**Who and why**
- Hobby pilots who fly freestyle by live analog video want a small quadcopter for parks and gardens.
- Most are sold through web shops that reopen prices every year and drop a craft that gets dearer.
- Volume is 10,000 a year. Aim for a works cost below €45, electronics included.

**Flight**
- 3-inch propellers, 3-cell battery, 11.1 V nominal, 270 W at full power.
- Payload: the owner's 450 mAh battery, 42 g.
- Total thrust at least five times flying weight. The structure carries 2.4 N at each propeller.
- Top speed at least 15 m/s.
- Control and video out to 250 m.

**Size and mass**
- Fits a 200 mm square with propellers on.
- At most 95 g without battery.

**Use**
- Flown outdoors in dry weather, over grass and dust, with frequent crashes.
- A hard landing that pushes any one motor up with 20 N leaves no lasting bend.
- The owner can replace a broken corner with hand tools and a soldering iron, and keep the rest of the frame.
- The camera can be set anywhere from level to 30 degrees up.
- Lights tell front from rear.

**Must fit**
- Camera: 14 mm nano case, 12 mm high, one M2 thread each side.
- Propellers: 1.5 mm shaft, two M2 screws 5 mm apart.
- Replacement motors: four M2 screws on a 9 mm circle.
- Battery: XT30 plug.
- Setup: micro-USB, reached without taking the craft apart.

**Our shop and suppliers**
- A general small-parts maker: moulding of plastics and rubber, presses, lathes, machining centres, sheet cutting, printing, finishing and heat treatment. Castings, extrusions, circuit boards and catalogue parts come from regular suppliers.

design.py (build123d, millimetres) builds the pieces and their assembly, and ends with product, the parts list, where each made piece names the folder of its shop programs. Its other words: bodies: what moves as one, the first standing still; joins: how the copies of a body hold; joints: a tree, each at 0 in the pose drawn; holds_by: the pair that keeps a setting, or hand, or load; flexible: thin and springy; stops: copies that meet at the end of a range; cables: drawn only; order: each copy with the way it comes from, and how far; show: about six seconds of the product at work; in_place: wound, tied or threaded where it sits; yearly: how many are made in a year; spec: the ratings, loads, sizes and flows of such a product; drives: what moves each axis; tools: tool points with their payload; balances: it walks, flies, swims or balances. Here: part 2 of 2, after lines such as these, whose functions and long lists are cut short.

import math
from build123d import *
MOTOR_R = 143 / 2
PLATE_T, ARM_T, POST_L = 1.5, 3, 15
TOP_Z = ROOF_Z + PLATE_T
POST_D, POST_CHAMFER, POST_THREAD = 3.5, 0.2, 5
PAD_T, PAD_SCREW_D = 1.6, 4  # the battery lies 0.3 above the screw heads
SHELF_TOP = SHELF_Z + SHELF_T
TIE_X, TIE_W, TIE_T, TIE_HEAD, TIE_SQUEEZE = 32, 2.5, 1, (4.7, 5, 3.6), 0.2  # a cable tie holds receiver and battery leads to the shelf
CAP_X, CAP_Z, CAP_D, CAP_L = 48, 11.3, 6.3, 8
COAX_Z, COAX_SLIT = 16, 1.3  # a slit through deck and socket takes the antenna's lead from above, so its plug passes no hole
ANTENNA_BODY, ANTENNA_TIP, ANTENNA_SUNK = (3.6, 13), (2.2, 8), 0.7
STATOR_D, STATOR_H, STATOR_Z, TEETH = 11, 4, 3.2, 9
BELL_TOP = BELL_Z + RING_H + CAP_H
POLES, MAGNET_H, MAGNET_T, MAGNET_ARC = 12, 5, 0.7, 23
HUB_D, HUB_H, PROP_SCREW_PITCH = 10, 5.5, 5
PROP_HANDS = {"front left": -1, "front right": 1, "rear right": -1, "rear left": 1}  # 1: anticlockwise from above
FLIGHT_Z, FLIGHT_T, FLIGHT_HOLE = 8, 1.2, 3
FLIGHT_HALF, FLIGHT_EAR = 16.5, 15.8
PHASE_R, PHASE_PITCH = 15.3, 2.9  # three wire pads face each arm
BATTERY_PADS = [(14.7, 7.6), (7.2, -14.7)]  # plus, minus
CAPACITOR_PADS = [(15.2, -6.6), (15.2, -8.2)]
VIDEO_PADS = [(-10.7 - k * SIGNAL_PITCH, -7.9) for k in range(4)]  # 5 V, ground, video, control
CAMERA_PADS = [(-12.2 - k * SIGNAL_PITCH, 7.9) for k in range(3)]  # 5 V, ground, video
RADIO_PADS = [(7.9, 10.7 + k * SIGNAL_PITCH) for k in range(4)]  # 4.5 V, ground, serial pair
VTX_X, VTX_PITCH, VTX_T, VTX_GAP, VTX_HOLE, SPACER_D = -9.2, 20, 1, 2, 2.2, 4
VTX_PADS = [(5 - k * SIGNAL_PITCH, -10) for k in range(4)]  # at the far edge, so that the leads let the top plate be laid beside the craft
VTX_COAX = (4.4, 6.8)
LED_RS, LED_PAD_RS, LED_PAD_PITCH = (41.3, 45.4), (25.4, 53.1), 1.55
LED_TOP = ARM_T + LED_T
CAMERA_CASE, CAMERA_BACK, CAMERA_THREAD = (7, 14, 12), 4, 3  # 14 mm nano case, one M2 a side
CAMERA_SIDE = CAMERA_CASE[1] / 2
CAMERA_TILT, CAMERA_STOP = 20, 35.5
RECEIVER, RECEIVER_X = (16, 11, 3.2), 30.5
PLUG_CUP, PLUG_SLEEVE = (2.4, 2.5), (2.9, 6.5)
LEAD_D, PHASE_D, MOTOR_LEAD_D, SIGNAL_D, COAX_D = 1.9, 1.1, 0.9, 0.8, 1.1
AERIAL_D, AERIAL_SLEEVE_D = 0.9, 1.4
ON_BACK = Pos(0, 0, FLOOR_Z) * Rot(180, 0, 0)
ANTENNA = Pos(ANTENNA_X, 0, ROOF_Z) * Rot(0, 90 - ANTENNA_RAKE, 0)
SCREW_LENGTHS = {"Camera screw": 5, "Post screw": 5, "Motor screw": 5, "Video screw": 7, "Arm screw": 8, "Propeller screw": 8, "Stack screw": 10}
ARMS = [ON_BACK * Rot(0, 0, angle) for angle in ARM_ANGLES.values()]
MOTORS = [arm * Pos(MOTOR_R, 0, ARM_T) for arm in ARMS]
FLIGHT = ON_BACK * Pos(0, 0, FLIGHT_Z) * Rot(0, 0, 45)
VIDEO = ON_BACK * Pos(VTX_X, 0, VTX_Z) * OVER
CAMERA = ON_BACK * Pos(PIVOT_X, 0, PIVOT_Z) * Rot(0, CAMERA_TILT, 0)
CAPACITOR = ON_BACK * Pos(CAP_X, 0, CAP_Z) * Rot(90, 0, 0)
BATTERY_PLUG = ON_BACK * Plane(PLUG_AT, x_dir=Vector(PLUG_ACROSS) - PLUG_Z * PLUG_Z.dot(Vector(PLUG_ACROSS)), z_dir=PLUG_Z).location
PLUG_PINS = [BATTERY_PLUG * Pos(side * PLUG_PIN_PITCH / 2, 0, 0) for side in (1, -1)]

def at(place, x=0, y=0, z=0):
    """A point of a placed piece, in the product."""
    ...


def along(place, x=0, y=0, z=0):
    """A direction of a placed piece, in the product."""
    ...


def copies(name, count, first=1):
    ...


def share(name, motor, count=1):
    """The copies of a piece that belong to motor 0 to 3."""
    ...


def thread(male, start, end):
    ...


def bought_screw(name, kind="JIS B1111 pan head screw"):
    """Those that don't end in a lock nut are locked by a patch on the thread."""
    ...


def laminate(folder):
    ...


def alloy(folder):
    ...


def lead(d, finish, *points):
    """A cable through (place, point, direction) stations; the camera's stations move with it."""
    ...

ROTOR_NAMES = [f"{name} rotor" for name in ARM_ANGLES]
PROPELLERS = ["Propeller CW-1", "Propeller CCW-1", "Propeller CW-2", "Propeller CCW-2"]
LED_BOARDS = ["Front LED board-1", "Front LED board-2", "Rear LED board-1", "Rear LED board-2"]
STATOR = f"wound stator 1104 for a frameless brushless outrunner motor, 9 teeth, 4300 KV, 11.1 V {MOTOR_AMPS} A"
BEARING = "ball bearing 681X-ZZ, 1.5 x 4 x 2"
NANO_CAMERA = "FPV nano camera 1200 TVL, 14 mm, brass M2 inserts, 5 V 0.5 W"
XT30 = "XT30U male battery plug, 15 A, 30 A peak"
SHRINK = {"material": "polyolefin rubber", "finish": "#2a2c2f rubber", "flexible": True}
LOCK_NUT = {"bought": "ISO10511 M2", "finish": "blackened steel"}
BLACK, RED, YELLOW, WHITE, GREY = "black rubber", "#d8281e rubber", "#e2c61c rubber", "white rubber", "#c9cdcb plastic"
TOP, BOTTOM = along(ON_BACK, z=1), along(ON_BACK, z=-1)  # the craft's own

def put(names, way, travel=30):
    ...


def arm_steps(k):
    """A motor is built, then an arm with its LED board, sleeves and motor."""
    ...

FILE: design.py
def phase_leads():
    board, strip = FLIGHT_Z + FLIGHT_T + PHASE_D / 2, LED_TOP
    leads = []
    for arm in ARMS:
        for k in (-1, 0, 1):
            leads.append(lead(PHASE_D, BLACK, *[(arm, (r, k * PHASE_PITCH, board), (1, 0, 0)) for r in (PHASE_R, FLIGHT_HALF)],
                              (arm, (20.8, k * 2, 7.3), (1, -0.25 * k, -1)), (arm, (LED_PAD_RS[0] + 0.8, k * LED_PAD_PITCH, strip + PHASE_D / 2), (1, 0, 0))))
            leads.append(lead(MOTOR_LEAD_D, BLACK, (arm, (LED_PAD_RS[1], k * LED_PAD_PITCH, strip + MOTOR_LEAD_D / 2), (1, 0, 0)), (arm, (65, k, 4.1), (1, 0, 0)),
                              (arm, (MOTOR_R - 3.6, k, ARM_T + STATOR_Z - 0.7), (1, 0, 1.2))))
    return leads


RECEIVER_TOP = SHELF_TOP + RECEIVER[2]


def power_leads():
    """Up from their pads, under the cable tie, through the top plate's notch and over the tail to the plug."""
    over = RECEIVER_TOP + LEAD_D / 2
    heads = ([((10.5, 11.5, 15.5), (1, -0.8, 0.3))], [])
    tails = ([((40.6, -0.6, 19.3), (1, -0.4, 0.3)), ((49, -3.2, 22), (1, -0.3, 0.1)), ((57.5, -6.3, 20.8), (0.7, -0.35, -0.6))],
             [((40.6, -3.2, 19.4), (1, -0.2, 0.6)), ((48.5, -5.3, 22.3), (1, -0.3, 0)), ((54.6, -7.5, 19), (0.2, -0.2, -1))])
    return [lead(LEAD_D, colour, (FLIGHT, (*pad, FLIGHT_T), (0, 0, 1)),
                 *[(ON_BACK, *station) for station in (*head, ((23, 4 * side, over), (1, -0.25 * side, 0)), ((TIE_X, 2.2 * side, over), (1, 0, 0)), *tail)],
                 (pin, (0, 0, -PLUG_SLEEVE[1]), (0, 0, 1)), (pin, (0, 0, -0.5), (0, 0, 1)))
            for colour, pad, side, head, tail, pin in zip((RED, BLACK), BATTERY_PADS, (1, -1), heads, tails, PLUG_PINS)]


def signal_leads():
    leads = []
    for k, (pad, end, colour) in enumerate(zip(VIDEO_PADS, VTX_PADS, (RED, BLACK, YELLOW, WHITE))):
        leads.append(lead(SIGNAL_D, colour, (FLIGHT, (*pad, FLIGHT_T), (0, 0, 1)), (ON_BACK, (-2.2 - 1.2 * k, -9.6 - k, 12.8), (0, 1, 0)),
                          (ON_BACK, (VTX_X + end[0], 6, 12.8), (0, 1, 0)), (VIDEO, (*end, VTX_T), (0, 0, -1))))
    for k, (pad, colour) in enumerate(zip(CAMERA_PADS, (RED, BLACK, YELLOW))):  # the dip is the slack for the camera's tilt
        leads.append(lead(SIGNAL_D, colour, (FLIGHT, (*pad, FLIGHT_T), (0, 0, 1)), (ON_BACK, (-17.6 - k, -3.6 - k, 12.7), (-1, 0, 0)),
                          (ON_BACK, (-24.3 - 0.3 * k, -2.6 - 1.2 * k, 8.4), (-1, 1, 0)), (CAMERA, (CAMERA_BACK + 1.5, 1.25 * (1 - k), 2), (-1, 0, 0))))
    for k, (pad, colour) in enumerate(zip(RADIO_PADS, (RED, BLACK, YELLOW, WHITE))):
        leads.append(lead(SIGNAL_D, colour, (FLIGHT, (*pad, FLIGHT_T), (0, 0, 1)), (ON_BACK, (-0.4 - 1.5 * k, 10.2 + 0.3 * k, 12.3), (0.7, -1, 0)),
                          (ON_BACK, (15, 2.6 - 1.1 * k, 14.5), (1, -0.2, 0)), (ON_BACK, (RECEIVER_X - RECEIVER[0] / 2, 1.6 - 1.1 * k, 14.7), (1, 0, 0))))
    return leads


def tail_leads():
    coax, aerial = RECEIVER_TOP + COAX_D / 2, (ON_BACK, (48, -9.8, 9.5), (0.27, -1, 0))
    return [
        # The bow lets the top plate be tipped up, to press the plug on in sight
        lead(COAX_D, BLACK, (VIDEO, (*VTX_COAX, VTX_T + 1.3), (1, 0, 0)), (ON_BACK, (5, -7, 15.2), (1, 0, 0)), (ON_BACK, (9.5, -2, 16.6), (0, 1, 0.2)),
             (ON_BACK, (14, 3, 17.6), (1, 0, 0)), (ON_BACK, (24, 0, coax), (1, 0, 0)), (ON_BACK, (38, 0, coax), (1, 0, 0)),
             (ON_BACK, (43, 0, COAX_Z), (1, 0, 0)), (ON_BACK, (51.7, 0, COAX_Z), (1, 0, 0)), (ON_BACK * ANTENNA, (0, 0, -ANTENNA_SUNK), (0, 0, 1))),
        # The receiver's aerial, and the sleeve on its bared end
        lead(AERIAL_D, GREY, (ON_BACK, (36.5, 0, SHELF_TOP), (0, 0, -1)), (ON_BACK, (41, -3.4, 9), (1, -0.5, 0)), aerial),
        lead(AERIAL_SLEEVE_D, GREY, aerial, (ON_BACK, (50.8, -20.3, 9.5), aerial[2])),
        # The capacitor's leads pass under the shelf, and are soldered from above
        *[lead(PHASE_D, colour, (CAPACITOR, (1.25 * side, 0, -CAP_L / 2), (0, 0, -1)), *[(ON_BACK, *station) for station in way], (FLIGHT, (*pad, FLIGHT_T), (0, 0, -1)))
          for side, pad, colour, way in zip((1, -1), CAPACITOR_PADS, (RED, BLACK), (
              [((46.4, 7.3, 10.8), (-1, 0.1, -0.2)), ((40.1, 6.2, 9.8), (-1, 0, -0.1)), ((29, 6.3, 9), (-1, 0, 0)), ((19, 6.2, 12.6), (-1, 0, 0))],
              [((45.2, 6.6, 8.8), (-0.8, 0.1, -1)), ((38.7, 4.8, 7.6), (-1, -0.2, 0)), ((29, 4.9, 8.8), (-1, 0, 0.2)), ((20, 4.9, 12.3), (-1, 0, 0))]))]]


product = {
    "name": "3-inch analog FPV quadcopter",
    "yearly": 10000,
    "pieces": {
        "Bottom plate": laminate("bottom_plate"),
        "Top plate": laminate("top_plate"),
        "Brace": alloy("brace"),
        "Arm": alloy("arm"),
        "Cheek": laminate("cheek"),
        "Post": {"folder": "post", "material": "aluminium 6061-T6", "finish": "black anodised",
                 "threads": [thread(False, [0, 0, 0], [0, 0, POST_THREAD]), thread(False, [0, 0, POST_L], [0, 0, POST_L - POST_THREAD])]},
        "Battery pad": {"folder": "battery_pad", "material": "rubber CR", "finish": "#303134 rubber"},
        "Tail holder": {"folder": "tail_holder", "material": "TPU", "finish": "black plastic"},
        "Motor base": {"folder": "motor_base", "material": "aluminium 6061-T6", "finish": "aluminium"},
        "Bell cap": {"folder": "bell_cap", "material": "aluminium 7075-T6", "finish": "#d4d7d8 anodised"},
        "Flux ring": {"folder": "flux_ring", "material": "free-cutting steel 11SMnPb30", "finish": "#dcdfe0 paint"},
        "Motor shaft": {"folder": "motor_shaft", "material": "stainless steel 420", "finish": "stainless steel"},
        "Propeller CW": {"folder": "propeller_cw", "material": "PA6", "finish": "smoked clear #4a4c4f"},
        "Propeller CCW": {"folder": "propeller_ccw", "material": "PA6", "finish": "smoked clear #4a4c4f"},
        "Flight board": {"folder": "flight_board", "material": "FR4", "finish": "black plastic"},
        "Video board": {"folder": "video_board", "material": "FR4", "finish": "black plastic"},
        "Front LED board": {"folder": "front_led_board", "material": "FR4", "finish": "black plastic"},
        "Rear LED board": {"folder": "rear_led_board", "material": "FR4", "finish": "black plastic"},
        "Stator core": {"bought": STATOR, "material": "electrical steel, epoxy coated", "finish": "#4f6b2a paint", "grams": 1.3},
        "Stator winding": {"bought": STATOR, "material": "copper", "finish": "copper", "grams": 1},
        "Magnet": {"bought": f"arc magnet N52H, {MAGNET_H} x 2.5 x {MAGNET_T}, nickel plated", "material": "neodymium", "finish": "nickel", "grams": 0.064},
        "Bearing outer ring": {"bought": BEARING, "material": "steel", "finish": "steel", "grams": 0.09},
        "Bearing inner ring": {"bought": BEARING, "material": "steel", "finish": "steel", "grams": 0.03},
        "Shaft washer": {"bought": "shim washer 1.5 x 2.2 x 0.25", "material": "brass", "finish": "brass"},
        "Shaft clip": {"bought": "E-clip DIN 6799 size 1.2", "material": "spring steel", "finish": "steel", "flexible": True},
        "Camera": {"bought": NANO_CAMERA, "material": "ABS", "finish": "black plastic", "grams": 3.2,
                   "threads": [thread(False, [0, side * CAMERA_SIDE, 0], [0, side * (CAMERA_SIDE - CAMERA_THREAD), 0]) for side in (1, -1)]},
        "Camera glass": {"bought": NANO_CAMERA, "material": "glass", "finish": "clear", "grams": 0.2},
        "Receiver": {"bought": "2.4 GHz radio receiver module, serial output, 5 V 0.2 W", "material": "FR4", "finish": "black plastic", "grams": 1.4},
        "Video antenna": {"bought": "5.8 GHz sleeve dipole antenna with U.FL lead", "material": "PVC", "finish": "black plastic", "grams": 0.7},
        "Capacitor": {"bought": "polymer electrolytic capacitor 220 uF 25 V, 6.3 x 8", "material": "aluminium", "finish": "black plastic", "grams": 0.4},
        "USB socket": {"bought": "USB micro-B socket, upright", "material": "stainless steel", "finish": "nickel", "grams": 0.25},
        "Battery plug": {"bought": XT30, "material": "PA6", "finish": "#f2cf3c plastic", "grams": 0.5},
        "Plug pin": {"bought": XT30, "material": "brass", "finish": "gold", "grams": 0.25},
        "Plug sleeve": {"bought": "heat-shrink tube 3 mm, 7 long", **SHRINK},
        "Inner sleeve": {"bought": "heat-shrink tube 8 mm, 7 long", **SHRINK},
        "Outer sleeve": {"bought": "heat-shrink tube 8 mm, 17 long", **SHRINK},
        "Battery strap": {"bought": "elastic battery band, 5 wide", "material": "rubber", "finish": "black rubber"},
        "Grommet": {"bought": "M2 damping grommet for a 3 mm hole", "material": "silicone", "finish": "black rubber"},
        "Video spacer": {"bought": "round spacer M2 x 2, bore 2.2, outside 4, nylon", "material": "PA6", "finish": "black plastic"},
        "Camera spacer": {"bought": "round spacer M2 x 1, bore 2.2, outside 4, nylon", "material": "PA6", "finish": "black plastic"},
        "Cable tie": {"bought": "cable tie 2.5 x 100, nylon, 80 N", "material": "PA6", "finish": "black plastic", "flexible": True},
        "Arm nut": {"bought": "ISO4032 M2", "finish": "blackened steel"},
        "Stack base nut": {"bought": "ISO4032 M2", "finish": "blackened steel"},
        "Stack nut": LOCK_NUT,
        "Video nut": LOCK_NUT,
        **{name: bought_screw(name) for name in SCREW_LENGTHS},
        "Motor screw": bought_screw("Motor screw", "washer head screw"),
    },
    "bodies": {
        "frame": ["Bottom plate-1"],
        "camera": ["Camera-1", "Camera glass-1", *copies("Camera spacer", 2), *copies("Camera screw", 2)],
        **{name: [PROPELLERS[k], *share("Magnet", k, POLES), *share("Bearing inner ring", k, 2), *share("Propeller screw", k, 2),
                  *[f"{piece}-{k + 1}" for piece in ("Bell cap", "Flux ring", "Motor shaft", "Shaft washer", "Shaft clip")]] for k, name in enumerate(ROTOR_NAMES)},
    },
    "joins": [
        ["Battery pad-1", "Top plate-1", "glue"],
        ["Battery strap-1", "Top plate-1", "rests"],  # a closed band, captive round the plate's waist and slack without a battery
        ["Cable tie-1", "Tail holder-1", "tie"],  # one turn, closed by its ratchet head
        ["Cable tie-1", "Receiver-1", "tie"],
        *[["Tail holder-1", held, "press"] for held in ("Post-3", "Post-4", "Capacitor-1")],
        ["Video antenna-1", "Tail holder-1", "clamp"],
        ["USB socket-1", "Flight board-1", "solder"],
        *[[sleeve, pin, "crimp"] for sleeve, pin in zip(copies("Plug sleeve", 2), copies("Plug pin", 2))],  # shrunk on by heat
        *[join for k in range(4) for join in (
            *[[f"{end} sleeve-{k + 1}", held, "crimp"] for end in ("Inner", "Outer") for held in (f"Arm-{k + 1}", LED_BOARDS[k])],  # shrunk on by heat
            [f"Stator core-{k + 1}", f"Motor base-{k + 1}", "glue"],
            [f"Motor shaft-{k + 1}", f"Bell cap-{k + 1}", "press"],
            [f"Motor shaft-{k + 1}", PROPELLERS[k], "press"],
            [f"Flux ring-{k + 1}", f"Bell cap-{k + 1}", "glue"],
            [f"Shaft clip-{k + 1}", f"Motor shaft-{k + 1}", "snap"],
            *[[name, f"Motor base-{k + 1}", "press"] for name in share("Bearing outer ring", k, 2)],
            *[[name, f"Flux ring-{k + 1}", "glue"] for name in share("Magnet", k, POLES)])],
    ],
    "joints": [
        # Each rotor's axis points the way it turns in flight
        *[{"name": name, "type": "hinge", "on": "frame", "moves": name, "at": at(motor, z=STATOR_Z + STATOR_H / 2), "axis": along(motor, z=hand)}
          for name, motor, hand in zip(ROTOR_NAMES, MOTORS, PROP_HANDS.values())],
        {"name": "camera tilt", "type": "hinge", "on": "frame", "moves": "camera", "at": at(CAMERA), "axis": along(CAMERA, y=1),
         "range": [-CAMERA_STOP - CAMERA_TILT, CAMERA_STOP - CAMERA_TILT], "holds_by": ["Camera screw-1", "Cheek-1"]},
    ],
    "stops": [{"joint": "camera tilt", "at": CAMERA_STOP - CAMERA_TILT, "between": ["Camera-1", "Top plate-1"]},
              {"joint": "camera tilt", "at": -CAMERA_STOP - CAMERA_TILT, "between": ["Camera-1", "Bottom plate-1"]}],
    # The magnets turn with the flux ring. 2.2 mN m an ampere: 4 A steady, 6 A peak; 33,000 rpm with the propeller on 3 cells
    "drives": [{"joint": name, "by": [f"Stator core-{k + 1}", f"Flux ring-{k + 1}"], "rated": 0.009, "peak": 0.013, "speed": 33000 * 6} for k, name in enumerate(ROTOR_NAMES)],
    "tools": [{"on": "Battery pad-1", "at": at(ON_BACK, z=TOP_Z + PAD_T), "payload_kg": 0.042}],  # the owner's 3-cell 450 mAh battery
    "balances": True,
    # Rails: battery 11.1 V (12.6 full), 5 A in a hover, 25 A in bursts, from the XT30 plug by the red and black 20 AWG leads, with the capacitor
    #   across the flight board's planes; 5 V 1.5 A from its step-down converter, of which 0.8 A is used; 4.5 V 0.17 A through a diode from 5 V
    #   or from USB, which so feeds only controller and receiver; 3.3 V from linear regulators for the controller, the bridges' logic and the video board.
    #   As on all such craft there is no fuse: the plug is keyed, and the controller warns of a low battery.
    # Motors: each has a three-phase bridge on the flight board; three wires to its LED board, three tracks, three leads to its winding.
    #   A bridge is six 35 A transistors and a gate driver with dead time: good for 15 A, and for the 22 A of a stall until its controller cuts it off.
    #   It reads the rotor's angle from the back-EMF and brakes it electrically; the LEDs light from two of the phases.
    # Camera: 5 V, ground and video to the display chip. Video board: 5 V, ground, video and control; coaxial lead to its antenna.
    # Receiver: 4.5 V, ground and a serial pair; its wire aerial leaves the tail. Gyroscope and voltage sensing are on the flight board.
    # Stop: disarming or loss of signal shuts all four bridges; pulling the plug isolates them.
    "cables": [*power_leads(), *phase_leads(), *signal_leads(), *tail_leads()],
    "order": [
        *[step for k in range(4) for step in arm_steps(k)],
        {"group": "flight board", "steps": [{"put": ["Flight board-1"]}, put(["USB socket-1"], BOTTOM), put(copies("Grommet", 4), BOTTOM)]},
        {"group": "tail", "steps": [{"put": ["Tail holder-1"]}, put(["Capacitor-1"], along(ON_BACK, y=1)), put(["Receiver-1"], TOP),
                                    put(["Video antenna-1"], along(ON_BACK * ANTENNA, z=1))]},
        {"group": "nose", "steps": [{"put": ["Camera-1", "Camera glass-1"]},
                                    *[put([f"{name}-{k + 1}"], along(ON_BACK, y=side)) for name in ("Camera spacer", "Cheek", "Camera screw") for k, side in enumerate((-1, 1))]]},
        {"group": "lid", "steps": [{"put": ["Top plate-1"]}, put(["Battery pad-1"], TOP), put(copies("Video screw", 4), TOP), put(copies("Video spacer", 4), BOTTOM),
                                   put(["Video board-1"], BOTTOM), put(copies("Video nut", 4), BOTTOM),
                                   {"put": ["Battery strap-1"], "in_place": "threaded"}]},  # stretched over the plate's end
        {"group": "plug", "steps": [{"put": ["Battery plug-1", *copies("Plug pin", 2)]}, put(copies("Plug sleeve", 2), along(BATTERY_PLUG, z=-1), 10)]},
        {"put": ["Bottom plate-1"]},
        *[put([f"@arm {k + 1}"], BOTTOM) for k in range(4)],
        put(["Brace-1"], BOTTOM), put(copies("Arm screw", 4), BOTTOM), put(copies("Arm nut", 4), TOP),
        put(copies("Stack screw", 4), BOTTOM), put(copies("Stack base nut", 4), TOP), put(["@flight board"], TOP), put(copies("Stack nut", 4), TOP),
        put(copies("Post", 4), TOP), put(copies("Post screw", 4), BOTTOM),
        put(["@tail"], TOP), put(["@plug"], along(BATTERY_PLUG, z=1)), {"put": ["Cable tie-1"], "in_place": "tied"},
        put(["@nose"], TOP), put(["@lid"], TOP), put(copies("Post screw", 4, 5), TOP),
        put(PROPELLERS, TOP), put(copies("Propeller screw", 8), TOP),
    ],
    "show": [
        {"move": {"camera tilt": -CAMERA_TILT}, "seconds": 0.6},
        {"move": {"camera tilt": CAMERA_STOP - CAMERA_TILT - 2}, "seconds": 0.6},
        {"move": dict.fromkeys(ROTOR_NAMES, 180), "seconds": 0.4},
        {"light": True, "seconds": 0.1},
        *[{"move": {name: 360 * turns for name, turns in zip(ROTOR_NAMES, row)}, "seconds": 1.1, "steady": True}
          for row in ((2, 2, 2, 2), (5, 4, 4, 5), (7, 6, 7, 8), (10, 8, 10, 10))],
        {"move": {"camera tilt": 0}, "seconds": 0.4},
    ],
    # Each propeller pulls 0.3 N in a hover, 2.1 N for 12.5 mN m at 33,000 rpm, and 2.2 N at the motor's peak; the load is that and a tenth
    "spec": {"grams": 73, "volts": 11.1, "watts": 270,
             "loads": [{"on": propeller, "newtons": 2.4, "way": TOP, "at": at(motor, z=BELL_TOP + HUB_H)} for propeller, motor in zip(PROPELLERS, MOTORS)]},
}
